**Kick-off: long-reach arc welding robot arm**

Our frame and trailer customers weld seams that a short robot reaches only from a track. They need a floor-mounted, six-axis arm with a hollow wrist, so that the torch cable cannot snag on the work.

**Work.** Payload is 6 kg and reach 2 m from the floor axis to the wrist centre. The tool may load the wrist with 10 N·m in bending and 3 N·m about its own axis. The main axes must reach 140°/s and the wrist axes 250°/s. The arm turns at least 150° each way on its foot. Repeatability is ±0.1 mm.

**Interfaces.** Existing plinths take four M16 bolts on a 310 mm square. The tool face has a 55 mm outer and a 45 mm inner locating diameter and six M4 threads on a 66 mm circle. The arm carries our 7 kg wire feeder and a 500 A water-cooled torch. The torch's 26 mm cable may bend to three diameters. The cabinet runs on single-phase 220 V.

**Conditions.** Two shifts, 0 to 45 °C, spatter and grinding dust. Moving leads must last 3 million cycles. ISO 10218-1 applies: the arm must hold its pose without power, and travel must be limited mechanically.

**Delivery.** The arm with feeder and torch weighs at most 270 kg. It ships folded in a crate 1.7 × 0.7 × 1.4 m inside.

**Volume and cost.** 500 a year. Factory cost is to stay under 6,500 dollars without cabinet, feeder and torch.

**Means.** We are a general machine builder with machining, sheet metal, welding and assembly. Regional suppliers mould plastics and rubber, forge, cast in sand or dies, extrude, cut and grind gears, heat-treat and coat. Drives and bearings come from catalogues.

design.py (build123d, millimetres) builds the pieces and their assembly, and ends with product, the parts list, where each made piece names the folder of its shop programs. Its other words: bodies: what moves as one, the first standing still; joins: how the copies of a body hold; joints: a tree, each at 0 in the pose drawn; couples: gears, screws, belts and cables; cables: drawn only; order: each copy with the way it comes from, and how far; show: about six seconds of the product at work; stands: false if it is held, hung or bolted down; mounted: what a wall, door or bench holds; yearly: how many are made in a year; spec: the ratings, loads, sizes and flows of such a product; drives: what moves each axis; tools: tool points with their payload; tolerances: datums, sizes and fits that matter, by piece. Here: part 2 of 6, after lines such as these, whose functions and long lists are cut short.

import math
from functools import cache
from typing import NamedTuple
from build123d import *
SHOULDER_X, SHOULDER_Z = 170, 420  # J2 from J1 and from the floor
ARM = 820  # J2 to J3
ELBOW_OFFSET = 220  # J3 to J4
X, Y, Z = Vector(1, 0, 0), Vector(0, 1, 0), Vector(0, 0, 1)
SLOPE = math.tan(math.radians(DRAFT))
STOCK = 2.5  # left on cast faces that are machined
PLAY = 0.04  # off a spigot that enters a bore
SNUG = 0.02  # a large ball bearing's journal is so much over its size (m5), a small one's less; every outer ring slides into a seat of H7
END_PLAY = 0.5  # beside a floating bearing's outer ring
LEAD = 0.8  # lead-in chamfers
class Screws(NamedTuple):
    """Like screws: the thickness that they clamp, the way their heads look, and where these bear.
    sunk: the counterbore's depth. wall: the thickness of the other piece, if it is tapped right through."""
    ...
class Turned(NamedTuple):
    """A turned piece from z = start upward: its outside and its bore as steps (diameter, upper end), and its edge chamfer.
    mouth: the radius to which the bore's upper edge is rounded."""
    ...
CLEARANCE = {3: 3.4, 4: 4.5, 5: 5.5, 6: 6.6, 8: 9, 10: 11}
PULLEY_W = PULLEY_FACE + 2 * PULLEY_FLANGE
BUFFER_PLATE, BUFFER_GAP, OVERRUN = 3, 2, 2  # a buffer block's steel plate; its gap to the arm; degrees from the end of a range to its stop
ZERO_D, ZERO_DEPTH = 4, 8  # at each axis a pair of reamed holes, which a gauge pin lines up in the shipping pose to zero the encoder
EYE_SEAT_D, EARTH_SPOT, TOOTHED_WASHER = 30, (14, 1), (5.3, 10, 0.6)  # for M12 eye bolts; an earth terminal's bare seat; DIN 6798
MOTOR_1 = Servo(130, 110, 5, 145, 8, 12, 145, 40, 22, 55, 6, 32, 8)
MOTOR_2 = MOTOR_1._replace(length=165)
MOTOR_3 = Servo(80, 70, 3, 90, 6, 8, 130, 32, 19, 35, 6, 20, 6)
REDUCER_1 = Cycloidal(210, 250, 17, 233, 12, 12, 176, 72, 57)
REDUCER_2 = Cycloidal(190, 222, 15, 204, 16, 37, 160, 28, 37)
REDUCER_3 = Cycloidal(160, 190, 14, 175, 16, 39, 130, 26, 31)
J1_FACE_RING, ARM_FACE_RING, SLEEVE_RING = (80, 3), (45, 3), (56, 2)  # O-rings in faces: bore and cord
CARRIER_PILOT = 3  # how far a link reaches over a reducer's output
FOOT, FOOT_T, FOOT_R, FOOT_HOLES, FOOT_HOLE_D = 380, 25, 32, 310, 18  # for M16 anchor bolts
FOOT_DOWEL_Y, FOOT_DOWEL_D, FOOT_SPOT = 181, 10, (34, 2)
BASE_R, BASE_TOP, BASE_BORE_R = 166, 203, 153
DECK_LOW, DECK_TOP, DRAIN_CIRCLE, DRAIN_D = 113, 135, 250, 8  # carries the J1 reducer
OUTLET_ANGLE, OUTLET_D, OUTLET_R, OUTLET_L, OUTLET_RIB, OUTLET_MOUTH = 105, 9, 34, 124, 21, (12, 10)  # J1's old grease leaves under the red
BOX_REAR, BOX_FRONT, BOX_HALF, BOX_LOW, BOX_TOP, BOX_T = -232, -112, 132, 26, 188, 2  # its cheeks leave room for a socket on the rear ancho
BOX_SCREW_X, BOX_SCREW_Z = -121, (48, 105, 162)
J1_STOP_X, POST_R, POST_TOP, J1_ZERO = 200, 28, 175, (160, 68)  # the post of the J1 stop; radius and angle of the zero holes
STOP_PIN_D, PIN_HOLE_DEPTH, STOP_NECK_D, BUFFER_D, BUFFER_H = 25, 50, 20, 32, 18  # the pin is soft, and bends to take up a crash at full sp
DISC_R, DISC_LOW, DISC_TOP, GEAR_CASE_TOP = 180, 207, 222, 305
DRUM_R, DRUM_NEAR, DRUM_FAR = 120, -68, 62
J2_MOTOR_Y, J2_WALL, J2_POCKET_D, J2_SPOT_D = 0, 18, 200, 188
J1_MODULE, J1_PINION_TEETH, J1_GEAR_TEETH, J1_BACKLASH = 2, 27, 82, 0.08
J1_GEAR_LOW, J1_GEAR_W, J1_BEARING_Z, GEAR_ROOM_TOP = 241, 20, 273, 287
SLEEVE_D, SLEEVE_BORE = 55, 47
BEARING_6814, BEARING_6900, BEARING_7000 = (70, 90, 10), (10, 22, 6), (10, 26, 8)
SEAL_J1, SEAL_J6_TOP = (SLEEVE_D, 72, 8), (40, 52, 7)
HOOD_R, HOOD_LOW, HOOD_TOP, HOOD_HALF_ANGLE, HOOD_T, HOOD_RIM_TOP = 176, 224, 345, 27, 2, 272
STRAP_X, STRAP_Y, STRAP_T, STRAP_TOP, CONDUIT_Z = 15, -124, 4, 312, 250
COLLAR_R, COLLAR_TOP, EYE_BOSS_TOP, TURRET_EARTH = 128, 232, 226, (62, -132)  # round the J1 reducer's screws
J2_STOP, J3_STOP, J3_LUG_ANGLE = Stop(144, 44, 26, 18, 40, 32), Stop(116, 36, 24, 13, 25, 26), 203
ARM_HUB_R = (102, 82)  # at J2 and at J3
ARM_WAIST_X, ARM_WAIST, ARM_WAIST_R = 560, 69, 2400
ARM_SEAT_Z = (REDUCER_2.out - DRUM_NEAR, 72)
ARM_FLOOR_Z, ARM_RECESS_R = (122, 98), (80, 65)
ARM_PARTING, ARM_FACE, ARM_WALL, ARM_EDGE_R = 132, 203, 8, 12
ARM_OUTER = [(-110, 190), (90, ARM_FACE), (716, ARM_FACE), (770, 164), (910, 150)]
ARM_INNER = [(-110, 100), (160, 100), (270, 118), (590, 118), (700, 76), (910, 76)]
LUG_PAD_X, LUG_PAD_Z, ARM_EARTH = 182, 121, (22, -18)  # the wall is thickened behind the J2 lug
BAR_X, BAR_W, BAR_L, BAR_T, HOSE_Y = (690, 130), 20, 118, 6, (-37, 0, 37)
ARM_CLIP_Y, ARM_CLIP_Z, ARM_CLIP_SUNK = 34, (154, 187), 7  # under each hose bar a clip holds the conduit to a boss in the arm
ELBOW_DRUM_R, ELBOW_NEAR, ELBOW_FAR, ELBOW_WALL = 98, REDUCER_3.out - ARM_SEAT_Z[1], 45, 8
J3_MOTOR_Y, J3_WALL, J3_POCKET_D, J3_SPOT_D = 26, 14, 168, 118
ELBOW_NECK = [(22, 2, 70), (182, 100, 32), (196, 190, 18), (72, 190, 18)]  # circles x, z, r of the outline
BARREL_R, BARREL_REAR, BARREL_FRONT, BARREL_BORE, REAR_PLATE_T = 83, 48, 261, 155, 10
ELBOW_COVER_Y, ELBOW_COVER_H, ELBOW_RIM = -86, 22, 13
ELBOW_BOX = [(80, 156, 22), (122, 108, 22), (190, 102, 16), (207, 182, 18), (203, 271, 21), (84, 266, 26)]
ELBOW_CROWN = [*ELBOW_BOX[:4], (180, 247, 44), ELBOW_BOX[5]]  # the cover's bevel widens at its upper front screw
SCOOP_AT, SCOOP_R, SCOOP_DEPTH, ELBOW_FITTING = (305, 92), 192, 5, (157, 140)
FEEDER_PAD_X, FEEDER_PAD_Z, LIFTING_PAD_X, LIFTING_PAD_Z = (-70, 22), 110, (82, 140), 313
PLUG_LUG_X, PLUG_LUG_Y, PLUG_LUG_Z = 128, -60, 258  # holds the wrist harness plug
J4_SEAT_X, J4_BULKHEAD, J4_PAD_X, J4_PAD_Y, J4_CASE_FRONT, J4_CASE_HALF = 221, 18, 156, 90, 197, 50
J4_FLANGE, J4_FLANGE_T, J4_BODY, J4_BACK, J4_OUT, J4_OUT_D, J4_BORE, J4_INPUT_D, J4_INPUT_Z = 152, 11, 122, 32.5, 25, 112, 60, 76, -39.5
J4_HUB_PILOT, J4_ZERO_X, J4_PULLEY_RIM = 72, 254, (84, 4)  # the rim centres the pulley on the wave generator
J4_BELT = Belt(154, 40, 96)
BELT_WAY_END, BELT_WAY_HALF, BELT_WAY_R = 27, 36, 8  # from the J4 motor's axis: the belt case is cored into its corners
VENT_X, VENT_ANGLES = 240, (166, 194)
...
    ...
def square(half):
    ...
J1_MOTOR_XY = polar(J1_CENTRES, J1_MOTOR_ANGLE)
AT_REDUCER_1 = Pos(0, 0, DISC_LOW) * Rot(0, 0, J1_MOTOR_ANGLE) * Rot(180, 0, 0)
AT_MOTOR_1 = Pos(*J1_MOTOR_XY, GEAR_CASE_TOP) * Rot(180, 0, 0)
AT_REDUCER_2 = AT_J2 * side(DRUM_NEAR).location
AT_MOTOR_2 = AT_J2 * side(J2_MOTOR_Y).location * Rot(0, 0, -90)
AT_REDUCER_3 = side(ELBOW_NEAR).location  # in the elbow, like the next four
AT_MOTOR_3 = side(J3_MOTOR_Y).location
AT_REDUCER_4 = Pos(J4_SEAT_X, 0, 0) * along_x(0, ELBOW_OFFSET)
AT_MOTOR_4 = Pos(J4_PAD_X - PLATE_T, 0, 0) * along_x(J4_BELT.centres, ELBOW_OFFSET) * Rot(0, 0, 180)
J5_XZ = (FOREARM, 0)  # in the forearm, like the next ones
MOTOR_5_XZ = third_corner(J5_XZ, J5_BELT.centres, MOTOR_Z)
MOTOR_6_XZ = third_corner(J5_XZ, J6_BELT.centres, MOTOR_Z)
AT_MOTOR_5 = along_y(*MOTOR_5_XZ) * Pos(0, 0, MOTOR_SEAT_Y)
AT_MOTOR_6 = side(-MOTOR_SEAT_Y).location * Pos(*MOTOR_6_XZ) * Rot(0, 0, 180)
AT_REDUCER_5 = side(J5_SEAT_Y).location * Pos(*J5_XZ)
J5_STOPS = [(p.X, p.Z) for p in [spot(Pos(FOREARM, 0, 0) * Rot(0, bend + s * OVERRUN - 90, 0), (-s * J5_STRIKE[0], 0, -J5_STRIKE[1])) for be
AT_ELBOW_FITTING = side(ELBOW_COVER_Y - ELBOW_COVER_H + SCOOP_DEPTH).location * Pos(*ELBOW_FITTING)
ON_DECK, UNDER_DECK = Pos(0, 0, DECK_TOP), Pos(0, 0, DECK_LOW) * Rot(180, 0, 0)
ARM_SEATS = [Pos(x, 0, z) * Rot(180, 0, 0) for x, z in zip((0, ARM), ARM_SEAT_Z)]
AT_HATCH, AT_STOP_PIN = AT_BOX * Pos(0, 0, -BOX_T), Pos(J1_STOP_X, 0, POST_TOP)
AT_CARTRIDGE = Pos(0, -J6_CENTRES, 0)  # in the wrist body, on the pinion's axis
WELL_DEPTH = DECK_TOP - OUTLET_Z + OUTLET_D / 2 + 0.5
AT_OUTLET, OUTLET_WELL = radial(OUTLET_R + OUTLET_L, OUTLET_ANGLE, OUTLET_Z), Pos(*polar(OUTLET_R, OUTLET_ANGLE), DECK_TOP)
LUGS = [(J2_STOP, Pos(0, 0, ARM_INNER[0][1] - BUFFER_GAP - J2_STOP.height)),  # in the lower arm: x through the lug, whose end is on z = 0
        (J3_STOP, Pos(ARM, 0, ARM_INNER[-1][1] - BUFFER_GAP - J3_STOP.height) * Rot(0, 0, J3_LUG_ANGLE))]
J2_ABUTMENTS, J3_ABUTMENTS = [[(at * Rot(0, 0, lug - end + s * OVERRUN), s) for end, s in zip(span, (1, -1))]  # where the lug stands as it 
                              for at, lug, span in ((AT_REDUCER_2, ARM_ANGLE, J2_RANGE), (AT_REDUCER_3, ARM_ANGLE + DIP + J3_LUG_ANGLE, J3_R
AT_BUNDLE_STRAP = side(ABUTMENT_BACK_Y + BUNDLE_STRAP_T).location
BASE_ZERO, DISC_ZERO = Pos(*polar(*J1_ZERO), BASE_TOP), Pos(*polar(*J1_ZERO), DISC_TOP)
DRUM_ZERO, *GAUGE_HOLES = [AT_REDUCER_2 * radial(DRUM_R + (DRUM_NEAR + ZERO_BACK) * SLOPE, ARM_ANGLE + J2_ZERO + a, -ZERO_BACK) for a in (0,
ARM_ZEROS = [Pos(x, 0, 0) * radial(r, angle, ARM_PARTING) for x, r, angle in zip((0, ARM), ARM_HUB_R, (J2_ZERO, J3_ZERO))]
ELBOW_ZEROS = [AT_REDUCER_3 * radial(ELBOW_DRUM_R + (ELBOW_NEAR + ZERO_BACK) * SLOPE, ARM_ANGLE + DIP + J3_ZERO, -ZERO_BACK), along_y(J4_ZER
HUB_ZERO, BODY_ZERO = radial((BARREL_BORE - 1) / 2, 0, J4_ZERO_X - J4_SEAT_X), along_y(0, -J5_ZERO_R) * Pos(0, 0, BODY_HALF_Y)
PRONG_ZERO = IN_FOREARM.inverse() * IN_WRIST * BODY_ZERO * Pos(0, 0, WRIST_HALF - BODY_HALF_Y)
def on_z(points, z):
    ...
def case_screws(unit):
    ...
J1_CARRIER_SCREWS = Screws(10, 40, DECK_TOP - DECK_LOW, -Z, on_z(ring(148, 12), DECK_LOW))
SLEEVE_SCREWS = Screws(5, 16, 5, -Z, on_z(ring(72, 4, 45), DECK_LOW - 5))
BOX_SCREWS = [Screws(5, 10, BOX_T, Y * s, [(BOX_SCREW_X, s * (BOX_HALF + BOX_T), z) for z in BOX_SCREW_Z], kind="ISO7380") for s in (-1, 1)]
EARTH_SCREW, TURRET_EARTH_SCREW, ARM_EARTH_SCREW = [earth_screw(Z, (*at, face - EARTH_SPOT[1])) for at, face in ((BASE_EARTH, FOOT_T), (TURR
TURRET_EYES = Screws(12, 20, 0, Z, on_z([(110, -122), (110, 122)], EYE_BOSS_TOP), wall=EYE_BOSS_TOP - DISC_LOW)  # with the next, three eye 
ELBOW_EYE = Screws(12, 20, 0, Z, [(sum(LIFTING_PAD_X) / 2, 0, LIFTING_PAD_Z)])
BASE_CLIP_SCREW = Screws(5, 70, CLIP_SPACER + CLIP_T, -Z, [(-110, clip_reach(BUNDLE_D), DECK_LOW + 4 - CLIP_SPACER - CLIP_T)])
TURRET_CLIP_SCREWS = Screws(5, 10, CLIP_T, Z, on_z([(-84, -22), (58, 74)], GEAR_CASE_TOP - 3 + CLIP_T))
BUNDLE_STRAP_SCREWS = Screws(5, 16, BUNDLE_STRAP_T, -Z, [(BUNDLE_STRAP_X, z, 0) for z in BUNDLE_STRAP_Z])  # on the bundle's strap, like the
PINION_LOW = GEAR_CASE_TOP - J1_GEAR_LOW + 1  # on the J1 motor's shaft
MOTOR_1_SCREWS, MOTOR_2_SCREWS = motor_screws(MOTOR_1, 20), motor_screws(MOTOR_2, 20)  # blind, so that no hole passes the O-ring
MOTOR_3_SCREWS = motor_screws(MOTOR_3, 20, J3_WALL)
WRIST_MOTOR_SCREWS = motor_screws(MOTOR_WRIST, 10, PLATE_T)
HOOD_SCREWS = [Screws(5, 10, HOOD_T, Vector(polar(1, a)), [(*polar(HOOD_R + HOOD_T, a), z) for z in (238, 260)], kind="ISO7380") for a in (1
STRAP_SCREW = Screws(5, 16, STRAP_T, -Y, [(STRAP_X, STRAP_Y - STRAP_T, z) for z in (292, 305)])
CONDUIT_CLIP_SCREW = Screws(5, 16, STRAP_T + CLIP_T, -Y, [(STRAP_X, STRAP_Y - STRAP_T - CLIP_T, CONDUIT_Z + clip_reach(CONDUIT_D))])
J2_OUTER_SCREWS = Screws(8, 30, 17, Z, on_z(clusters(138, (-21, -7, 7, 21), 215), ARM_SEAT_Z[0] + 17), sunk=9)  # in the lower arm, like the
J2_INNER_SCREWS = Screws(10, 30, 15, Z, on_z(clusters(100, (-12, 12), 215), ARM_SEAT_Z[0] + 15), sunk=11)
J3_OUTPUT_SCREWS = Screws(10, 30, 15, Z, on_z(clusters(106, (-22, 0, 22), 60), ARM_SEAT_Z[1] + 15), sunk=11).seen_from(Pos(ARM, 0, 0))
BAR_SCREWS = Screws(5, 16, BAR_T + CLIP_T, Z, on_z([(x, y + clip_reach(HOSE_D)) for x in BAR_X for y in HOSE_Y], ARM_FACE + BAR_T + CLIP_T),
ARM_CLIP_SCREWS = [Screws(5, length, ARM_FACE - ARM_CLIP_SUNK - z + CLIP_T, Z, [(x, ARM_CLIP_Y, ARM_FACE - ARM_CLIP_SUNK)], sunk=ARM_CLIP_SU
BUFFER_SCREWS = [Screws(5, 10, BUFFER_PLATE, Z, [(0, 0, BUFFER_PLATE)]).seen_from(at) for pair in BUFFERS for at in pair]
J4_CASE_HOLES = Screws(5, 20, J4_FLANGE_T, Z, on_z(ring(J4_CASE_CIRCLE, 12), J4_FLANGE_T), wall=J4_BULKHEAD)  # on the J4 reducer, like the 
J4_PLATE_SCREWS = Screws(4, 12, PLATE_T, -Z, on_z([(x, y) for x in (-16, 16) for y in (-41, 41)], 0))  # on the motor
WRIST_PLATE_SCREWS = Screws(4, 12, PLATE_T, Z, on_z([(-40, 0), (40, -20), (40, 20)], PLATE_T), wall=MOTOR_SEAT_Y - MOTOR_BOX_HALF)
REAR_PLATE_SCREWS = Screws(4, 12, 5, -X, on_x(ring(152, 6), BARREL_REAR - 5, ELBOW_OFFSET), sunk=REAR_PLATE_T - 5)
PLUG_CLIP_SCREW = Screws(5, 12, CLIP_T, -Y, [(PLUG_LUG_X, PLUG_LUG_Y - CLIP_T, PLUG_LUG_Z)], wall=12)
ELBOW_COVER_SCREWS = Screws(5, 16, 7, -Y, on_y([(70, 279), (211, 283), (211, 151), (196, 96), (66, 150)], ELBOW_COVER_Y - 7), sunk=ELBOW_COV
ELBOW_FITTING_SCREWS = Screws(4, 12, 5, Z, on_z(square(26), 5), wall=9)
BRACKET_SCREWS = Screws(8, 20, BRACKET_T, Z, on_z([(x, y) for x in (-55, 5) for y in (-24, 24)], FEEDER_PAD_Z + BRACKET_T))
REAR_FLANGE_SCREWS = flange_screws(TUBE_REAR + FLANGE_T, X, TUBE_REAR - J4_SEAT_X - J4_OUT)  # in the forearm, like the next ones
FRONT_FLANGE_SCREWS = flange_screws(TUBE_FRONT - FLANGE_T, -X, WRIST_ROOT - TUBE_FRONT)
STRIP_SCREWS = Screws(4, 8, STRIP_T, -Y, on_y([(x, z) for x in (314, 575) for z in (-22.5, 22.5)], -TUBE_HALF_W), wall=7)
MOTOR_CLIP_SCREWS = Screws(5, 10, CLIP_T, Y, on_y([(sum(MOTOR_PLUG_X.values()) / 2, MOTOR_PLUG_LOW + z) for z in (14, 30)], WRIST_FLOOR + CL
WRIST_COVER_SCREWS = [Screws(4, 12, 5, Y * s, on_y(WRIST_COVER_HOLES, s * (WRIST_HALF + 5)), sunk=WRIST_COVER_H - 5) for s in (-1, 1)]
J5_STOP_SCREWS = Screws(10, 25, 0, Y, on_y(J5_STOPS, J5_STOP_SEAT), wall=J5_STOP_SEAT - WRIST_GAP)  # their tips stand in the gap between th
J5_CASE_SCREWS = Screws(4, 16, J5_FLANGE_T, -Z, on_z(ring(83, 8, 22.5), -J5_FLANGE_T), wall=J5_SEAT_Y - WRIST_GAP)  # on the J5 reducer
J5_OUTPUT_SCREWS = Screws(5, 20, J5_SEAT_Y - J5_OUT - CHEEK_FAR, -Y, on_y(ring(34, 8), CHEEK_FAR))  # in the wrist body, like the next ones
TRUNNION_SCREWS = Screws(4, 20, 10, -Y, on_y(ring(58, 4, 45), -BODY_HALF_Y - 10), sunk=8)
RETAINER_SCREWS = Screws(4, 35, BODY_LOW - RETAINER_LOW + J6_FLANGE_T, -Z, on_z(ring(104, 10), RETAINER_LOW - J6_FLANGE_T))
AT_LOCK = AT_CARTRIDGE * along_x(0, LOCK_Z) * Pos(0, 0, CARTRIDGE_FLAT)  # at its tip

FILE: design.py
# ---------------------------------------------------------------- castings: outer body, room, and the piece as machined
def abutment(stop, drum_r, at, s):
    """The block that a buffer strikes, on a web from the drum; the web lies under the face that is machined."""
    near, far, root = stop.half + stop.buffer, stop.half + stop.buffer + stop.abutment, drum_r - 13
    inner, outer, back = stop.radius - stop.width / 2, stop.radius + stop.width / 2, Plane.XY.offset(ELBOW_NEAR)
    web = [(outer - 4, near + 4), (outer - 4, far - 4), *[(math.sqrt(root ** 2 - y ** 2), y) for y in (far - 4, 0.6 * near)]]
    top = stop.height + BUFFER_GAP - ELBOW_NEAR
    return [at * drafted([(x, s * y, 4) for x, y in web][::s], back, 0, -ELBOW_NEAR - 1.5, -top * SLOPE - 1),
            at * drafted(box_corners(inner, outer, *sorted((s * near, s * far)), 4), back, 20, top, (stop.height / 2 - top) * SLOPE)]


def abutment_ends(stop, at, s):
    """The middle of an abutment's free end, and the back of its web where that is thickest."""
    middle = s * (stop.half + stop.buffer + stop.abutment / 2)
    return spot(at, (stop.radius, middle, stop.height + BUFFER_GAP)), spot(at, (stop.radius - stop.width / 2, middle, ELBOW_NEAR))


def base_pads():
    return prism(Plane.XY.offset(20) * band(box_corners(BOX_SCREW_X - 13, BOX_SCREW_X + 40, -BOX_HALF, BOX_HALF, 4)), Z * (BOX_TOP - 32))


@cache
def base_body(stock=0):
    with BuildPart() as body:
        add(drafted(box_corners(-FOOT / 2, FOOT / 2, -FOOT / 2, FOOT / 2, FOOT_R), Plane.XY, -stock, FOOT_T, 0, (0, 5)))
        with BuildSketch(Plane.XZ) as drum:
            foot = BASE_R + (BASE_TOP - FOOT_T) * SLOPE
            Polygon((0, 10), (foot + 3, 10), (foot + 3, FOOT_T - 1), (foot, FOOT_T + 3), (BASE_R, BASE_TOP), (0, BASE_TOP), align=None)
            fillet(drum.vertices().group_by(Axis.Y)[-1].sort_by(Axis.X)[-1], 4)
        revolve(axis=Axis.Z)
        add(base_pads())
        post = [Plane.XY.offset(z) * band([(135, 0, POST_R), (x, 0, POST_R)]) for z, x in ((POST_TOP - 115, 140), (POST_TOP - 63, J1_STOP_X), (POST_TOP, J1_STOP_X))]
        loft(post, ruled=True)  # carries the J1 stop
    return body.part


@cache
def base_room(stock=0):
    """Under the deck, over it, and the window to the connector box."""
    with BuildPart() as room:
        with BuildSketch(Plane.XZ) as half:
            Polygon((0, -25), (BASE_BORE_R + 2, -25), (BASE_BORE_R + 2, DECK_LOW + 4), (94, DECK_LOW + 4), (90 - stock, DECK_LOW - stock), (24, DECK_LOW - stock), (24, DECK_TOP + CARRIER_PILOT + stock),
                    (99 - stock, DECK_TOP + CARRIER_PILOT + stock), (105, DECK_TOP - 3), (BASE_BORE_R, DECK_TOP - 3), (BASE_BORE_R, BASE_TOP + 25), (0, BASE_TOP + 25), align=None)
            fillet([v for v in half.vertices() if v.X > 120 and 0 < v.Y < BASE_TOP], 6)
        revolve(axis=Axis.Z)
        add(prism(Plane.YZ.offset(-100) * band(box_corners(-75, 75, 38, 100, 15)), -X * 100))
        add(rod(OUTLET_RIB, 0, -OUTLET_L, AT_OUTLET), mode=Mode.SUBTRACT)
    return room.part


def make_base():
    with BuildPart() as base:
        add(base_body())
        add(base_room(), mode=Mode.SUBTRACT)
        add([seat(REDUCER_1.carrier, DECK_TOP + CARRIER_PILOT, DECK_TOP), seat(SLEEVE_D, DECK_LOW + ring_seat(SLEEVE_RING)[1], DECK_TOP + 1)], mode=Mode.SUBTRACT)
        add([recess(J1_FACE_RING, ON_DECK), recess(SLEEVE_RING, UNDER_DECK)], mode=Mode.SUBTRACT)
        add([reamed_hole(STOP_PIN_D, PIN_HOLE_DEPTH, AT_STOP_PIN), zero_hole(BASE_ZERO), earth_spot(EARTH_SCREW)], mode=Mode.SUBTRACT)
        add([blind_hole(*OUTLET_MOUTH, AT_OUTLET * Pos(0, 0, OUTLET_MOUTH[1])), rod(10, 0, -12, AT_OUTLET), rod(OUTLET_D, 0, -OUTLET_L, AT_OUTLET), blind_hole(OUTLET_D + 1, WELL_DEPTH, OUTLET_WELL)], mode=Mode.SUBTRACT)
        with Locations(*on_z(square(FOOT_HOLES / 2), FOOT_T)):
            CounterBoreHole(FOOT_HOLE_D / 2, FOOT_SPOT[0] / 2, FOOT_SPOT[1], FOOT_T)
        with Locations((0, -FOOT_DOWEL_Y, FOOT_T), (0, FOOT_DOWEL_Y, FOOT_T)):
            Hole(FOOT_DOWEL_D / 2, FOOT_T)
        with Locations(*on_z(ring(DRAIN_CIRCLE, 4, 45), DECK_TOP)):
            Hole(DRAIN_D / 2, 30)
        add(clearance_holes(J1_CARRIER_SCREWS), mode=Mode.SUBTRACT)
        for screws in (SLEEVE_SCREWS, EARTH_SCREW, BASE_CLIP_SCREW, *BOX_SCREWS):
            add(tapped_holes(screws), mode=Mode.SUBTRACT)
    return base.part


TURRET_PLUGS = [((-20, -70, GEAR_CASE_TOP - 3), Z, 18), ((*polar(118.5, 70), 240), Vector(*polar(1, 70), 0.19).normalized(), 34),  # grease ports: place, way out, length
                ((SHOULDER_X + DRUM_R - 0.6, -24, SHOULDER_Z), X, 34)]
TURRET_HOLES, TURRET_HOLE_D = [(-55, -155), (-135, 98)], 8  # for cable ties
J1_LUG_HOLE, LUG_HOLE_D = (-196, 0), 6
GAUGE_SCREWS = [Screws(4, 5, 0, Z, [(0, 0, 0.1)]).seen_from(at) for at in GAUGE_HOLES]


@cache
def turret_body(stock=0):
    mx, my = J1_MOTOR_XY
    with BuildPart() as body:
        with BuildSketch(Plane.XZ) as disc:
            Polygon((0, DISC_LOW - stock), (DISC_R, DISC_LOW - stock), (DISC_R, DISC_TOP), (0, DISC_TOP), align=None)
            fillet(disc.vertices().group_by(Axis.X)[-1].sort_by(Axis.Y)[-1], 4)
        revolve(axis=Axis.Z)
        levels = ((DISC_LOW + 4, 124, 70, 96), (GEAR_CASE_TOP - 10, 108, 124, 78), (GEAR_CASE_TOP - 3, 102, 128, 72))
        loft([Plane.XY.offset(z) * band([(0, 0, r), (nose, 0, nose_r)]) for z, r, nose, nose_r in levels], ruled=True)  # gear case, flowing forward into the shoulder
        add(turned([(0, DISC_TOP - 2), (COLLAR_R + 1, DISC_TOP - 2), (COLLAR_R, COLLAR_TOP - 3), (COLLAR_R - 3, COLLAR_TOP), (0, COLLAR_TOP)]))
        add([turned([(0, DISC_TOP - 2), (EYE_SEAT_D / 2 + 2, DISC_TOP - 2), (EYE_SEAT_D / 2, z + stock), (0, z + stock)], Pos(x, y)) for x, y, z in TURRET_EYES.points])
        loft([Plane.XY.offset(z) * band([(mx - 30, my - 30, 38), (mx + 30, my - 30, 38), (mx + 50, my + 48, 16), (mx - 48 + tuck / 2, my + 42 - tuck, 18)]) for z, tuck in ((DISC_LOW + 5, 10), (GEAR_CASE_TOP - 4, 0))])
        add(prism(Plane.XY.offset(GEAR_CASE_TOP - 12) * band(box_corners(mx - 66, mx + 66, my - 66, my + 66, 14)), Z * (12 + stock)))  # J1 motor pad
        add(turned([(0, GEAR_CASE_TOP - 12), (51, GEAR_CASE_TOP - 12), (50, GEAR_CASE_TOP), (0, GEAR_CASE_TOP)]))
        add(barrel(DRUM_R, SHOULDER_X, SHOULDER_Z, DRUM_NEAR - stock, DRUM_FAR, 3))
        add(drafted([(84, 250, 30), (130, 250, 30), (SHOULDER_X, SHOULDER_Z, DRUM_R - 4)], side(0), -DRUM_FAR + 4, -DRUM_NEAR - 4, 0, (14, 14)))  # neck
        for at, s in J2_ABUTMENTS:
            add(abutment(J2_STOP, DRUM_R, at, s))
        add(prism(side(STRAP_Y) * band(box_corners(STRAP_X - 13, STRAP_X + 13, 262, STRAP_TOP + 1, 6)), Y * 34))  # pad of the conduit strap
        add(drafted([(-204, -8, 4), (-168, -18, 4), (-168, 18, 4), (-204, 8, 4)], Plane.XY.offset(DISC_LOW + 1), 0, 13))  # J1 stop lug
        with BuildPart():  # rim of the hood
            add(rod(2 * HOOD_R, DISC_TOP - 6, HOOD_RIM_TOP))
            add(slab(-200, -149, -78, 78, 200, 280), mode=Mode.INTERSECT)
    return body.part


@cache
def turret_rooms(stock=0):
    """The J1 gear room, the J2 drum's, and the pocket in the neck."""
    with BuildPart() as gears:
        r, floor = REDUCER_1.body / 2 - 3, DISC_LOW + REDUCER_1.back + 1 - STOCK
        add(turned([(0, 180), (r, 180), (r, floor), (88, floor), (88, GEAR_ROOM_TOP), (56, GEAR_ROOM_TOP), (52 - 0.3 * stock, J1_BEARING_Z - stock), (33, J1_BEARING_Z - stock), (33, 335), (0, 335)]))
        add(turned([(0, 225), (12, 225), (20, 233), (33, 233), (36, 272), (52, 272), (52, 335), (0, 335)], Pos(*J1_MOTOR_XY)))
    wall, r = J2_MOTOR_Y - J2_WALL, REDUCER_2.body / 2 - 3
    drum = turned([(0, -95), (r, -95), (r, wall - 6), (r - 6, wall), (52, wall), (52, J2_MOTOR_Y + STOCK), (J2_POCKET_D / 2 - 4, J2_MOTOR_Y + STOCK), (J2_POCKET_D / 2, J2_MOTOR_Y + STOCK + 4),
                   (J2_POCKET_D / 2 + 1, 90), (0, 90)], along_y(SHOULDER_X, SHOULDER_Z))
    neck = prism(side(-52) * band([(114, 240, 10), (138, 240, 10), (180, 295, 8), (SHOULDER_X, SHOULDER_Z, -DRUM_R + 4), (72, 336, 6), (72, 306, 6), (88, GEAR_ROOM_TOP, -13)]), Y * 182)
    return gears.part, drum, neck

def make_turret():
    mx, my = J1_MOTOR_XY
    with BuildPart() as turret:
        add(turret_body())
        add(turret_rooms(), mode=Mode.SUBTRACT)
        add([seat(REDUCER_1.body, DISC_LOW, DISC_LOW + REDUCER_1.back + 1), seat(BEARING_6814[1], J1_BEARING_Z, J1_BEARING_Z + BEARING_6814[2] + END_PLAY)], mode=Mode.SUBTRACT)
        add([rod(82, J1_BEARING_Z, J1_BEARING_Z + BEARING_6814[2] + 2), seat(SEAL_J1[1], J1_BEARING_Z + BEARING_6814[2] + 2, GEAR_CASE_TOP + 1)], mode=Mode.SUBTRACT)
        add(seat(MOTOR_1.pilot, GEAR_CASE_TOP, GEAR_CASE_TOP - 7, Pos(mx, my)), mode=Mode.SUBTRACT)
        add([seat(REDUCER_2.body, 0, -REDUCER_2.back - 2, AT_REDUCER_2), seat(MOTOR_2.pilot, 0, J2_WALL + 1, AT_MOTOR_2), rod(J2_SPOT_D, 0, -STOCK, AT_MOTOR_2)], mode=Mode.SUBTRACT)
        add([rod(TURRET_HOLE_D, DISC_LOW, DISC_TOP, Pos(p)) for p in TURRET_HOLES] + [rod(LUG_HOLE_D, DISC_LOW, DISC_TOP, Pos(J1_LUG_HOLE))], mode=Mode.SUBTRACT)
        add([rod(ZERO_D, 0, DISC_LOW - DISC_TOP, DISC_ZERO), zero_hole(DRUM_ZERO), earth_spot(TURRET_EARTH_SCREW)], mode=Mode.SUBTRACT)
        add([rod(10, 2, -length, Plane(p, z_dir=way).location) for p, way, length in TURRET_PLUGS], mode=Mode.SUBTRACT)
        for screws in (case_screws(REDUCER_1).seen_from(AT_REDUCER_1), case_screws(REDUCER_2).seen_from(AT_REDUCER_2), MOTOR_1_SCREWS.seen_from(AT_MOTOR_1),
                       MOTOR_2_SCREWS.seen_from(AT_MOTOR_2), BUNDLE_STRAP_SCREWS.seen_from(AT_BUNDLE_STRAP), TURRET_CLIP_SCREWS, STRAP_SCREW, CONDUIT_CLIP_SCREW, TURRET_EARTH_SCREW, TURRET_EYES, *GAUGE_SCREWS, *HOOD_SCREWS):
            add(tapped_holes(screws), mode=Mode.SUBTRACT)
    return turret.part


ARM_HUBS = list(zip((0, ARM), ARM_SEAT_Z, ARM_FLOOR_Z, ARM_RECESS_R, (REDUCER_2, REDUCER_3)))


@cache
def arm_shape(wall=0):
    """The lower arm's outside, or with a wall the room in it."""
    hollow = ARM_WAIST + ARM_WAIST_R
    plan = [(0, 0, ARM_HUB_R[0]), (ARM_WAIST_X, -hollow, -ARM_WAIST_R), (ARM, 0, ARM_HUB_R[1]), (ARM_WAIST_X, hollow, -ARM_WAIST_R)]
    with BuildPart() as body:
        with BuildSketch(Plane.XZ) as profile:
            Polygon(*[(x, z + wall) for x, z in ARM_INNER], *[(x, z - wall) for x, z in ARM_OUTER[::-1]], align=None)
            fillet([v for v in profile.vertices() if 0 < v.X < ARM], 40)
        extrude(amount=150, both=True)
        add(drafted(plan, Plane.XY.offset(ARM_PARTING), -80, 90, wall), mode=Mode.INTERSECT)
        rims = [e for e in body.edges() if abs((e @ 0).X - (e @ 0.5).X) > 0.5 and all(abs((e @ t).Z - ARM_PARTING) > 1 for t in (0, 1))]
        fillet(rims, ARM_EDGE_R - wall)
    return body.part


@cache
def arm_body(stock=0):
    with BuildPart() as body:
        add(arm_shape())
        for x, z, _, _, unit in ARM_HUBS:
            r, face = unit.carrier / 2 + 4, z - CARRIER_PILOT
            add(turned([(0, face - stock), (r - 0.1 * stock, face - stock), (r + 1.2, face + 12), (0, face + 12)], Pos(x, 0, 0)))
            add(turned([(0, z - 10), (18.2, z - 10), (16, z + 12), (0, z + 12)], Pos(x, 0, 0)), mode=Mode.SUBTRACT)  # grease room
        for stop, at in LUGS:
            outline = box_corners(stop.radius - stop.width / 2, stop.radius + stop.width / 2, -stop.half - STOCK, stop.half + STOCK, 2)
            add(at * drafted(outline, Plane.XY.offset(stop.height + 8), -stop.height - 8, 0, -stop.height * SLOPE))
    return body.part


@cache
def arm_room():
    """The hollow of the beam, the two recesses and the conduit's ways between them."""
    with BuildPart() as room:
        add(arm_shape(ARM_WALL))
        add(slab(100, 708, -150, 150, 0, 300), mode=Mode.INTERSECT)
        add(slab(0, LUG_PAD_X, -150, 150, 0, LUG_PAD_Z), mode=Mode.SUBTRACT)
        for x, z, toward in zip(BAR_X, ARM_CLIP_Z, (1, -1)):  # bosses of the conduit's clips, which run into the end walls
            add(drafted(box_corners(*sorted((x - 10 * toward, x + 36 * toward)), ARM_CLIP_Y - 10, ARM_CLIP_Y + 10, 5), Plane.XY.offset(ARM_FACE), z - ARM_FACE, 0), mode=Mode.SUBTRACT)
        for x, _, floor, r, _ in ARM_HUBS:
            add(turned([(0, floor), (r - 2, floor), (r, floor + 2), (r + 2.5, 225), (0, 225)], Pos(x, 0, 0)))
        add(prism(Plane.YZ.offset(40) * band(box_corners(-42, 42, 130, 190, 14)), X * 70))
        add(prism(Plane.YZ.offset(698) * band(box_corners(-40, 40, 102, 154, 14)), X * 85))
    return room.part


def make_lower_arm():
    with BuildPart() as arm:
        add(arm_body())
        add(arm_room(), mode=Mode.SUBTRACT)
        for x, z, floor, _, unit in ARM_HUBS:
            add([seat(unit.carrier, z - CARRIER_PILOT, z, Pos(x, 0, 0)), rod(10, z, floor, Pos(x, 0, 0))], mode=Mode.SUBTRACT)  # pilot and grease port
        add([recess(ARM_FACE_RING, at) for at in ARM_SEATS], mode=Mode.SUBTRACT)
        for screws in (J2_OUTER_SCREWS, J2_INNER_SCREWS, J3_OUTPUT_SCREWS, *ARM_CLIP_SCREWS):
            add(clearance_holes(screws), mode=Mode.SUBTRACT)
        add([at * slab(stop.radius - 30, stop.radius + 30, s * stop.half, s * (stop.half + 6), -1, stop.height + 0.5) for stop, at in LUGS for s in (-1, 1)], mode=Mode.SUBTRACT)  # seats of the buffers
        add([earth_spot(ARM_EARTH_SCREW), *map(zero_hole, ARM_ZEROS)], mode=Mode.SUBTRACT)
        for screws in (BAR_SCREWS, ARM_EARTH_SCREW, *BUFFER_SCREWS):
            add(tapped_holes(screws), mode=Mode.SUBTRACT)
    return arm.part


ON_BARREL = along_x(0, ELBOW_OFFSET)
ELBOW_LEAD_HOLES, ELBOW_LEAD_D = [(174, 106), (138, 112)], 25  # in the far wall, for the J3 and J4 motor leads with their plugs
ABUTMENT_HOLE = J3_ABUTMENTS[0][0] * Pos(J3_STOP.radius, J3_STOP.half + J3_STOP.buffer + J3_STOP.abutment / 2, J3_STOP.height + BUFFER_GAP)
AT_BELT_WINDOW = along_x(J4_BELT.centres, ELBOW_OFFSET) * Pos(0, 0, J4_CASE_FRONT)  # where a finger leads the J4 belt over its pulley
BARREL_VENTS = [Plane(Vector(VENT_X, *polar(BARREL_R, a)) + Z * ELBOW_OFFSET, z_dir=(0, *polar(1, a))).location for a in VENT_ANGLES]
RELIEFS = [AT_MOTOR_4 * Pos(x, y, PLATE_T) for x, y, _ in WRIST_MOTOR_SCREWS.points]
ELBOW_PLUG = Plane((-ELBOW_DRUM_R * 0.6, 2, -ELBOW_DRUM_R * 0.8), z_dir=(-0.6, 0, -0.8)).location


@cache
def elbow_body(stock=0):
    motor_y = J4_BELT.centres
    with BuildPart() as body:
        add(barrel(ELBOW_DRUM_R, 0, 0, ELBOW_NEAR - stock, ELBOW_FAR, 2))
        add(drafted(ELBOW_NECK, side(0), -ELBOW_FAR + 3, -ELBOW_NEAR - 3, 0, (10, 10)))
        add(prism(side(60) * band(box_corners(-100, BARREL_REAR + 5, FEEDER_PAD_Z - 5, 250, 14)), -Y * 120), mode=Mode.SUBTRACT)  # room for the feeder bracket
        add(rod(2 * BARREL_R, BARREL_REAR - stock, BARREL_FRONT + stock, ON_BARREL))
        add(drafted(ELBOW_BOX, side(0), 20, -ELBOW_COVER_Y + stock, ELBOW_COVER_Y * SLOPE))
        add(drafted(box_corners(*LIFTING_PAD_X, 285, LIFTING_PAD_Z + STOCK, 4), side(0), -26, 26))
        add(slab(*FEEDER_PAD_X, -39, 39, 66, FEEDER_PAD_Z + stock))  # feeder seat
        add(prism(Plane.YZ.offset(J4_PAD_X - STOCK) * band(box_corners(30, motor_y + 36, ELBOW_OFFSET - J4_CASE_HALF, ELBOW_OFFSET + J4_CASE_HALF, 14)), X * (J4_CASE_FRONT - J4_PAD_X + STOCK)))  # J4 belt case
        for at, s in J3_ABUTMENTS:
            add(abutment(J3_STOP, ELBOW_DRUM_R, at, s))
    return body.part


@cache
def elbow_rooms(stock=0):
    """The cable room with the J4 barrel's, and the J3 drum's."""
    motor_y, bulkhead = J4_BELT.centres, J4_SEAT_X - J4_BULKHEAD
    with BuildPart() as room:
        add(prism(side(ELBOW_FAR - 3 - ELBOW_WALL) * band(ELBOW_NECK, ELBOW_WALL + 3), -Y * 69))
        add(prism(side(-28) * band(ELBOW_BOX, ELBOW_RIM), -Y * 85))
        add(rod(2 * ELBOW_DRUM_R - 6, -120, 60, along_y()), mode=Mode.SUBTRACT)
        add(rod(50, -J3_STOP.height - 24, 0, ABUTMENT_HOLE), mode=Mode.SUBTRACT)  # backs the front abutment
        add(slab(-100, BARREL_REAR + 13, -60, 60, 0, 200), mode=Mode.SUBTRACT)
        add(rod(2 * BARREL_R - 2, bulkhead, 300, ON_BARREL), mode=Mode.SUBTRACT)
        r = BARREL_R - 7
        add(turned([(0, 20), (68, 20), (68, BARREL_REAR + 16), (r, BARREL_REAR + 26), (r, bulkhead - 5), (r - 3, bulkhead), (J4_BODY / 2 - STOCK, bulkhead), (J4_BODY / 2 - STOCK, J4_SEAT_X + stock),
                    (BARREL_BORE / 2 - 2.5, J4_SEAT_X + stock), (BARREL_BORE / 2 - 2.5, 290), (0, 290)], ON_BARREL))
        corners = [(motor_y + BELT_WAY_END - BELT_WAY_R, ELBOW_OFFSET + s * (BELT_WAY_HALF - BELT_WAY_R), BELT_WAY_R) for s in (-1, 1)]
        add(prism(Plane.YZ.offset(J4_PAD_X + 8) * band([(40, ELBOW_OFFSET, 41), *corners]), X * (J4_CASE_FRONT - J4_PAD_X - 16)))  # belt way
        add(rod(52, J4_PAD_X - 25, J4_PAD_X + 10, along_x(motor_y, ELBOW_OFFSET)))
        add(rod(26, -34, -10, places(ELBOW_EYE)[0]), mode=Mode.SUBTRACT)
        add(prism(side(PLUG_LUG_Y) * band(box_corners(PLUG_LUG_X - 8, PLUG_LUG_X + 8, PLUG_LUG_Z - 8, 292, 6)), Y * PLUG_CLIP_SCREW.wall), mode=Mode.SUBTRACT)
    wall, r = J3_MOTOR_Y - J3_WALL, REDUCER_3.body / 2 - 3
    drum = turned([(0, -72), (r, -72), (r, wall - 6), (r - 6, wall), (32, wall), (32, J3_MOTOR_Y + STOCK), (J3_POCKET_D / 2 - 4, J3_MOTOR_Y + STOCK), (J3_POCKET_D / 2, J3_MOTOR_Y + STOCK + 4),
                   (J3_POCKET_D / 2 + 1, 70), (0, 70)], along_y())
    return room.part, drum


def make_elbow_housing():
    with BuildPart() as housing:
        add(elbow_body())
        add(elbow_rooms(), mode=Mode.SUBTRACT)
        add([seat(REDUCER_3.body, 0, -REDUCER_3.back - 2, AT_REDUCER_3), seat(MOTOR_3.pilot, 0, J3_WALL + 1, AT_MOTOR_3), rod(J3_SPOT_D, 0, -STOCK, AT_MOTOR_3)], mode=Mode.SUBTRACT)
        add([seat(BARREL_BORE, BARREL_FRONT, J4_SEAT_X, ON_BARREL), seat(J4_BODY, 0, -J4_BULKHEAD - 1, AT_REDUCER_4)], mode=Mode.SUBTRACT)
        add(slab(J4_PAD_X - 5, J4_PAD_X, J4_PAD_Y, 200, 150, 290), mode=Mode.SUBTRACT)  # seat of the J4 motor plate
        add([rod(ELBOW_LEAD_D, 25, 50, along_y(*p)) for p in ELBOW_LEAD_HOLES], mode=Mode.SUBTRACT)
        add([rod(10, 1, -24, ELBOW_PLUG), *(rod(5, 1, -8, at) for at in BARREL_VENTS), *map(zero_hole, ELBOW_ZEROS)], mode=Mode.SUBTRACT)
        add([rod(LUG_HOLE_D, 0, -10, ABUTMENT_HOLE), seat(CHEEK_BORE, 0, -9, AT_BELT_WINDOW), slab(70, 150, -27, 27, LIFTING_PAD_Z, LIFTING_PAD_Z + 5)], mode=Mode.SUBTRACT)
        add([turned([(0, 0), (RELIEF_D / 2, 0), (RELIEF_D / 2, RELIEF_DEPTH), (0, RELIEF_POINT)], at) for at in RELIEFS], mode=Mode.SUBTRACT)
        for screws in (case_screws(REDUCER_3).seen_from(AT_REDUCER_3), MOTOR_3_SCREWS.seen_from(AT_MOTOR_3), J4_CASE_HOLES.seen_from(AT_REDUCER_4),
                       J4_PLATE_SCREWS.seen_from(AT_MOTOR_4), ELBOW_COVER_SCREWS, REAR_PLATE_SCREWS, BRACKET_SCREWS, ELBOW_EYE, PLUG_CLIP_SCREW):
            add(tapped_holes(screws), mode=Mode.SUBTRACT)
    return housing.part


def cover_body(circles, y, height, wall, stock, crown):
    """A cover on the face y, toward -y: a low rim, then a bevel up to its flat crown, which has an outline of its own. With a wall, the room in it."""
    if wall:
        levels = [(-15, WRIST_RIM - 0.6), (COVER_RIM - 3, WRIST_RIM + 0.1), (height - wall, COVER_BEVEL + 1.5)]
    else:
        levels = [(-stock, -stock * SLOPE), (COVER_RIM, COVER_RIM * SLOPE), (height, COVER_BEVEL)]
    with BuildPart() as body:
        loft([side(y - h) * band(outline, inset) for (h, inset), outline in zip(levels, (circles, circles, crown))], ruled=True)
        fillet(body.faces().sort_by(Axis.Y)[0].edges(), 2.5 if wall else 6)
    return body.part


FITTING_SEAT = box_corners(-34.5, 34.5, -34.5, 34.5, 6)


def scoop(wall=0):
    crown = ELBOW_COVER_Y - ELBOW_COVER_H + wall
    return turned([(0, crown + SCOOP_DEPTH), (SCOOP_R - 14 + wall / 2, crown + SCOOP_DEPTH), (SCOOP_R + 14 + wall / 2, crown - SCOOP_DEPTH), (0, crown - SCOOP_DEPTH)], along_y(*SCOOP_AT))


@cache
def elbow_cover_body(stock=0):
    with BuildPart() as body:
        add(cover_body(ELBOW_BOX, ELBOW_COVER_Y, ELBOW_COVER_H, 0, stock, ELBOW_CROWN))
        add(scoop(), mode=Mode.SUBTRACT)
        if stock:
            add(AT_ELBOW_FITTING * drafted(FITTING_SEAT, Plane.XY, -2, stock, 1.5))
    return body.part


@cache
def elbow_cover_room():
    with BuildPart() as room:
        add(cover_body(ELBOW_BOX, ELBOW_COVER_Y, ELBOW_COVER_H, COVER_WALL, 0, ELBOW_CROWN))
        add(scoop(COVER_WALL), mode=Mode.SUBTRACT)
        add(AT_ELBOW_FITTING * slab(-39, 39, -39, 39, -COVER_WALL - 0.5, 10), mode=Mode.SUBTRACT)
        add([rod(13, 0, -ELBOW_FITTING_SCREWS.wall, AT_ELBOW_FITTING * Pos(p)) for p in square(26)], mode=Mode.SUBTRACT)
        add([rod(16, ELBOW_COVER_Y - 25, ELBOW_COVER_Y + 20, along_y(p[0], p[2])) for p in ELBOW_COVER_SCREWS.points], mode=Mode.SUBTRACT)
    return room.part


def make_elbow_cover():
    with BuildPart() as cover:
        add(elbow_cover_body())
        add(elbow_cover_room(), mode=Mode.SUBTRACT)
        add([rod(40, 1, -12, AT_ELBOW_FITTING), AT_ELBOW_FITTING * prism(band(FITTING_SEAT), Z * 10)], mode=Mode.SUBTRACT)
        add(clearance_holes(ELBOW_COVER_SCREWS) + tapped_holes(ELBOW_FITTING_SCREWS.seen_from(AT_ELBOW_FITTING)), mode=Mode.SUBTRACT)
    return cover.part


def tube_section(wall=0):
    w, h = TUBE_HALF_W - wall * 1.5, TUBE_HALF_H - wall
    half = [(0, -h - TUBE_TOP * SLOPE), (TUBE_TOP - wall * 0.3, -h), (w, -TUBE_SIDE + wall * 0.2), (w, TUBE_SIDE - wall * 0.2), (TUBE_TOP - wall * 0.3, h), (0, h + TUBE_TOP * SLOPE)]
    with BuildSketch() as section:
        Polygon(*half, *[(-y, z) for y, z in half[-2:0:-1]], align=None)
        fillet([v for v in section.vertices() if abs(v.X) > 1], 5)
    return section.face()


FLANGE_BACK_Z = 55  # the flanges' inner faces are machined from here out


@cache
def tube_body(stock=0):
    with BuildPart() as body:
        extrude(Plane.YZ.offset(TUBE_REAR + 5) * tube_section(), amount=TUBE_FRONT - TUBE_REAR - 10, dir=X)
        for face, way in ((TUBE_REAR, 1), (TUBE_FRONT, -1)):
            add(rod(2 * FLANGE_R, face - way * stock, face + way * (FLANGE_T + 2), along_x()))
    return body.part


@cache
def tube_room():
    with BuildPart() as room:
        extrude(Plane.YZ.offset(TUBE_REAR + FLANGE_T) * tube_section(TUBE_WALL), amount=TUBE_FRONT - TUBE_REAR - 2 * FLANGE_T, dir=X)
        add(rod(FLANGE_PILOT - 6, TUBE_REAR - 30, TUBE_FRONT + 30, along_x()))
        add(prism(side(-50) * band(box_corners(*WINDOW_X, -WINDOW_HALF, WINDOW_HALF, 8)), -Y * 45))
    return room.part


def make_forearm_tube():
    with BuildPart() as tube:
        add(tube_body())
        add(tube_room(), mode=Mode.SUBTRACT)
        for face, way in ((TUBE_REAR, 1), (TUBE_FRONT, -1)):
            add([seat(FLANGE_PILOT, face, face + way * 6, along_x()), rod(6, face, face + way * 8, along_x(*FLANGE_DOWEL))], mode=Mode.SUBTRACT)
            add([slab(face + way * FLANGE_T, face + way * (FLANGE_T + 3), -70, 70, s * FLANGE_BACK_Z, s * 90) for s in (-1, 1)], mode=Mode.SUBTRACT)
        add(slab(*STRIP_X, -TUBE_HALF_W + STRIP_T, -80, -50, 50), mode=Mode.SUBTRACT)
        add(clearance_holes(REAR_FLANGE_SCREWS) + clearance_holes(FRONT_FLANGE_SCREWS) + tapped_holes(STRIP_SCREWS), mode=Mode.SUBTRACT)
    return tube.part


MOTOR_SEATS = {s: box_corners(x - 51, x + 51, z - 34, z + 34, 6) for s, (x, z) in ((1, MOTOR_5_XZ), (-1, MOTOR_6_XZ))}  # machined in the motor box's walls, by side


@cache
def wrist_body(stock=0):
    with BuildPart() as body:
        add(drafted(WRIST_SIDE, side(0), -WRIST_HALF - stock, WRIST_HALF + stock, -WRIST_HALF * SLOPE))
        add(drafted([(651, CHIN_LOW + 12, 12), (676, CHIN_LOW + 30, 30), (CHIN_FRONT + 6, 2, 19), (651, 0, 12)], side(0), -74, 74, -1, (8, 8)))
        add(rod(2 * WRIST_HALF - 1, TUBE_FRONT - (stock and stock + 4), WRIST_ROOT + 0.4, along_x()))
    return body.part


@cache
def wrist_room():
    """The motor box, the gap between the prongs, and the belt pockets."""
    with BuildPart() as box:
        add(prism(side(MOTOR_BOX_HALF) * band(WRIST_SIDE, WRIST_WALL), -Y * 2 * MOTOR_BOX_HALF))
        add(slab(600, MOTOR_BOX_FRONT - WRIST_WALL, -80, 80, MOTOR_BOX_LOW + WRIST_WALL, 130), mode=Mode.INTERSECT)
        half = TROUGH_HALF + WRIST_WALL
        add([prism(side(half) * band(TROUGH, -WRIST_WALL), -Y * 2 * half), slab(TROUGH_WEB_X, MOTOR_BOX_FRONT, -half, half, 0, 130)], mode=Mode.SUBTRACT)
        add(prism(side(MOTOR_BOX_HALF - 1) * band(box_corners(WRIST_ROOT + 5, CHIN_FRONT - GUIDE_L, CHIN_LOW + 9, 50, 14)), -Y * 2 * (MOTOR_BOX_HALF - 1)))
    with BuildPart() as room:
        add(box.part)
        add(rod(66, TUBE_FRONT - 35, WRIST_ROOT + 20, along_x()))
        with BuildSketch(side(WRIST_GAP)) as gap:
            Polygon((CHIN_FRONT, -80), (1100, -80), (1100, 125), (MOTOR_BOX_FRONT, 125), (MOTOR_BOX_FRONT, MOTOR_BOX_LOW), (CHIN_FRONT, MOTOR_BOX_LOW), align=None)
            fillet([v for v in gap.vertices() if v.Y == MOTOR_BOX_LOW and v.X > CHIN_FRONT], 8)
        extrude(amount=2 * WRIST_GAP)
        add(prism(side(TROUGH_HALF) * band(TROUGH), -Y * 2 * TROUGH_HALF))
        for s in (-1, 1):
            with BuildPart():
                add(prism(side(s * WRIST_FLOOR) * band(WRIST_SIDE, WRIST_RIM), Y * s * 35))
                add(rod(104, s * WRIST_GAP, s * (J5_SEAT_Y + STOCK if s > 0 else BEARING_6814[2] - J5_BEARING_Y), along_y(*J5_XZ)), mode=Mode.SUBTRACT)  # bearing boss
        add(rod(66, -90, 90, along_y(*J5_XZ)))
        for (x, z), s in ((MOTOR_5_XZ, 1), (MOTOR_6_XZ, -1)):
            add(prism(side(s * 40) * band(box_corners(x - 34, x + 34, z - 32, z + 32, 5)), Y * s * 40))
        add([prism(side(40) * band(slot), Y * 30) for slot in LEAD_SLOTS])
        add([rod(J5_STOP_BOSS, WRIST_GAP + 1, J5_STOP_SEAT, along_y(*p)) for p in J5_STOPS], mode=Mode.SUBTRACT)  # bosses of the J5 stop screws
    return room.part

def make_wrist_housing():
    on_j5 = along_y(*J5_XZ)
    with BuildPart() as housing:
        add(wrist_body())
        add(turned([(0, TUBE_FRONT - 4), ((FLANGE_PILOT - PLAY) / 2 - LEAD, TUBE_FRONT - 4), ((FLANGE_PILOT - PLAY) / 2, TUBE_FRONT - 4 + LEAD), ((FLANGE_PILOT - PLAY) / 2, TUBE_FRONT), (0, TUBE_FRONT)], along_x()))
        add(wrist_room(), mode=Mode.SUBTRACT)
        add([prism(side(s * MOTOR_SEAT_Y) * band(corners), Y * s * 30) for s, corners in MOTOR_SEATS.items()], mode=Mode.SUBTRACT)
        add([rod(J5_SPOT_D, J5_SEAT_Y, WRIST_HALF, on_j5), seat(J5_PILOT, J5_SEAT_Y, WRIST_GAP - 1, on_j5)], mode=Mode.SUBTRACT)
        add([seat(BEARING_6814[1], J5_BEARING_Y - BEARING_6814[2], J5_BEARING_Y + END_PLAY, on_j5), rod(84, J5_BEARING_Y, -WRIST_GAP + 1, on_j5)], mode=Mode.SUBTRACT)
        add([rod(GUIDE_D, CHIN_FRONT - 20, CHIN_FRONT + 0.5, along_x(0, GUIDE_Z)), rod(6, TUBE_FRONT, TUBE_FRONT + 8, along_x(*FLANGE_DOWEL))], mode=Mode.SUBTRACT)
        add([rod(FIXTURE_THREAD, -70, 70, along_y(*p)) for p in FIXTURE_HOLES] + [rod(ZERO_D, 0, WRIST_GAP - WRIST_HALF, PRONG_ZERO)], mode=Mode.SUBTRACT)
        for screws in (FRONT_FLANGE_SCREWS, *WRIST_COVER_SCREWS, WRIST_PLATE_SCREWS.seen_from(AT_MOTOR_5), WRIST_PLATE_SCREWS.seen_from(AT_MOTOR_6),
                       J5_CASE_SCREWS.seen_from(AT_REDUCER_5), J5_STOP_SCREWS, MOTOR_CLIP_SCREWS):
            add(tapped_holes(screws), mode=Mode.SUBTRACT)
    return housing.part


def wrist_cover_body(wall=0, stock=0):
    (inner, outer), rise = CRESCENT_R, WRIST_COVER_H - COVER_RIM
    low = 1.2 * wall - WRIST_HALF - COVER_RIM
    with BuildPart() as body:
        add(cover_body(WRIST_SIDE, -WRIST_HALF, WRIST_COVER_H, wall, stock, WRIST_CROWN))
        add(turned([(0, low), (inner, low), (2 * outer - inner, low - 2 * rise), (0, low - 2 * rise)], along_y(*CRESCENT_AT)), mode=Mode.SUBTRACT)
    return body.part


def make_near_wrist_cover():
    with BuildPart() as cover:
        add(wrist_cover_body())
        add(wrist_cover_room(), mode=Mode.SUBTRACT)
        add(clearance_holes(WRIST_COVER_SCREWS[0]), mode=Mode.SUBTRACT)
    return cover.part


@cache
def wrist_cover_room():
    with BuildPart() as room:
        add(wrist_cover_body(COVER_WALL))
        add([rod(14, -WRIST_HALF - 25, -WRIST_HALF + 20, along_y(*p)) for p in WRIST_COVER_HOLES], mode=Mode.SUBTRACT)
    return room.part


def make_far_wrist_cover():
    return mirror(make_near_wrist_cover(), Plane.XZ)


@cache
def make_cover_gasket():
    with BuildPart() as gasket:
        with BuildSketch():
            add(band(WRIST_SIDE))
            add(band(WRIST_SIDE, WRIST_RIM), mode=Mode.SUBTRACT)
            with Locations(*WRIST_COVER_HOLES):
                Circle(CLEARANCE[4] / 2, mode=Mode.SUBTRACT)
        extrude(amount=GASKET_T)
    return gasket.part


@cache
def knuckle_body(stock=0):
    """The swinging wrist body: a block round J6 and a cheek to each prong."""
    half_y = BODY_HALF_Y + CHEEK_STOCK
    outline, parting = box_corners(-BODY_HALF_X, BODY_HALF_X, -half_y, half_y, BODY_CORNER), Plane.XY.offset(BODY_LOW - stock)
    with BuildPart() as body:
        add(drafted(outline, parting, 0, BODY_TOP - BODY_LOW + stock, -stock * SLOPE, (0, 13)))
        with BuildPart():
            add(prism(side(half_y + 1) * band([(0, 0, CHEEK_R), (-39, BODY_TOP - 22, 10), (39, BODY_TOP - 22, 10)]), -Y * (2 * half_y + 2)))
            add(drafted(outline, Plane.XY.offset(BODY_LOW), 0, 170, 0.1), mode=Mode.INTERSECT)
            with BuildSketch(Plane.YZ) as gap:
                Polygon((CHEEK_NEAR + 1, BODY_TOP - 0.5), (CHEEK_FAR - 5, BODY_TOP - 0.5), (CHEEK_FAR - 2, 60), (CHEEK_NEAR - 2, 60), align=None)
            extrude(amount=70, both=True, mode=Mode.SUBTRACT)
    return body.part


J6_PORTS = [Plane(p, z_dir=way).location for p, way in (((0, BODY_HALF_Y, J6_PLUG_Z), Y), ((0.8 - BODY_HALF_X, 0, J6_PLUG_Z), -X))]  # grease in and out
J6_PORT_L, FLANGE_WAY_D, SHIM_WAY_D = 27, 44, 21
J6_SEAT_TOP, BUSH_SEAT, CARTRIDGE_TOP = RETAINER_LOW + J6_BACK + 1, J6_SEAL_TOP + BUSH_COLLAR, PINION_BEARING_Z[0] + BEARING_6900[2]


def knuckle_room():
    steps = [(d - 6, z - 3) for d, z in ((J6_BODY, J6_SEAT_TOP), (J6_ROOM_D, J6_ROOM_TOP), (SEAL_J6_TOP[1], BUSH_SEAT))]
    return turned(Turned(BODY_LOW - 22, [*steps, (FLANGE_WAY_D - 7, BODY_TOP + 12)], edge=2).profile)


def make_wrist_body():
    with BuildPart() as body:
        add(knuckle_body())
        add(slab(-80, 80, -BODY_HALF_Y, BODY_HALF_Y, -130, 60), mode=Mode.INTERSECT)
        add(knuckle_room(), mode=Mode.SUBTRACT)
        for y in (LEDGE_DEPTH - BODY_HALF_Y, BODY_HALF_Y):
            with BuildSketch(side(y)):
                Circle(LEDGE_D[1] / 2)
                Circle(LEDGE_D[0] / 2, mode=Mode.SUBTRACT)
            extrude(amount=LEDGE_DEPTH, mode=Mode.SUBTRACT)
        add([seat(J6_BODY, BODY_LOW, J6_SEAT_TOP), rod(J6_ROOM_D, BODY_LOW, J6_ROOM_TOP), seat(SEAL_J6_TOP[1], J6_ROOM_TOP, BUSH_SEAT), rod(FLANGE_WAY_D, J6_ROOM_TOP, BODY_TOP + 1)], mode=Mode.SUBTRACT)
        add([rod(PINION_ROOM_D, BODY_LOW, J6_ROOM_TOP, AT_CARTRIDGE), seat(CARTRIDGE_D, J6_ROOM_TOP, CARTRIDGE_TOP, AT_CARTRIDGE), rod(SHIM_WAY_D, -40, -15, AT_CARTRIDGE)], mode=Mode.SUBTRACT)
        add([rod(LOCK_SCREW[0], 0, LOCK_THREAD, AT_LOCK), rod(CLEARANCE[LOCK_SCREW[0]], LOCK_THREAD, LOCK_DEPTH, AT_LOCK), zero_hole(BODY_ZERO)], mode=Mode.SUBTRACT)
        add([seat(CHEEK_BORE, -BODY_HALF_Y, CHEEK_NEAR + 5, along_y()), rod(CHEEK_BORE - 1, 20, CHEEK_FAR, along_y())], mode=Mode.SUBTRACT)
        add([rod(J5_PILOT + 3, BODY_HALF_Y, J5_SEAT_Y - J5_OUT + 4, along_y()), seat(J5_OUT_D, J5_SEAT_Y - J5_OUT + 4, J5_SEAT_Y - J5_OUT, along_y())], mode=Mode.SUBTRACT)
        add([rod(5, 1, -J6_PORT_L, at) for at in J6_PORTS], mode=Mode.SUBTRACT)
        add(clearance_holes(J5_OUTPUT_SCREWS) + tapped_holes(TRUNNION_SCREWS) + tapped_holes(RETAINER_SCREWS), mode=Mode.SUBTRACT)
    return body.part


J1_GEAR_TOP, J4_FACE = J1_GEAR_LOW + J1_GEAR_W, TUBE_REAR - J4_SEAT_X
MITRE_SHIM, PAIR_SHIM, MITRE_NOSE = 1.5, 2, 9.5  # packs of shim rings: one sets the mesh, the other the preload of the two angular contact bearings
MITRE_TOE = (MITRE_TEETH / 2 + 1.25 / math.sqrt(2)) * MITRE_MODULE * (1 - MITRE_FACE * math.sqrt(2) / (MITRE_MODULE * MITRE_TEETH))  # its front face, from the apex
INPUT_BEARING_Z = [J6_CENTRES + MITRE_BACK + MITRE_SHIM + k * (BEARING_7000[2] + PAIR_SHIM) for k in (0, 1)]  # from the wrist centre along J5, like the next two
PULLEY_END, PULLEY_RECESS, END_WASHER = WRIST_BELT_Y + PULLEY_W / 2, 2, (4.3, 12, 1)
INPUT_END = PULLEY_END - PULLEY_RECESS - 0.5
INPUT_END_SCREW = Screws(4, 10, 0.5 + END_WASHER[2], Z, [(0, 0, PULLEY_END - PULLEY_RECESS + END_WASHER[2])], kind="ISO7380")  # draws gear, bearings and pulley together
J6_GEAR_LOW, J6_JOURNAL, WAVE_LOW = J6_GEAR_TOP - J6_GEAR_W, BEARING_6900[0] + SNUG / 2, PINION_BEARING_Z[1] + BEARING_6900[2]


def tip_circle(module, teeth):
    return module * (teeth + 2)


SLEEVE = Turned(DECK_LOW - 5, [(84, DECK_LOW), (SLEEVE_D - PLAY, GEAR_CASE_TOP + 2)], [(SLEEVE_BORE, GEAR_CASE_TOP + 2)], 1)
CENTRE_GEAR = Turned(J1_GEAR_LOW, [(tip_circle(J1_MODULE, J1_GEAR_TEETH), J1_GEAR_TOP), (76, J1_BEARING_Z), (BEARING_6814[0] + SNUG, J1_BEARING_Z + BEARING_6814[2])],
                     [(66, J1_GEAR_LOW + 4), (58, J1_BEARING_Z + BEARING_6814[2])])
J1_PINION = Turned(MOTOR_1.pilot_h + 2, [(38, PINION_LOW - J1_GEAR_W - 3), (tip_circle(J1_MODULE, J1_PINION_TEETH), PINION_LOW)], [(MOTOR_1.shaft, PINION_LOW)])
PINION_WASHER = Turned(PINION_LOW, [(32, PINION_LOW + 4)], [(CLEARANCE[8], PINION_LOW + 4)])
J4_HUB = Turned(J4_OUT - 3, [(J4_HUB_PILOT - PLAY, J4_OUT), (BARREL_BORE - 1, J4_FACE), (FLANGE_PILOT - PLAY, J4_FACE + 4)], [(LINER_D + 6.2, J4_OUT), (LINER_D, J4_FACE + 4)], LEAD)
LINER = Turned(LINER_REAR - J4_SEAT_X, [(LINER_D - 1, J4_HUB.start - 0.3), (LINER_D + 6, J4_OUT), (LINER_D + 0.08, J4_HUB.end)], [(LINER_BORE, J4_HUB.end)])  # its collar is shut in
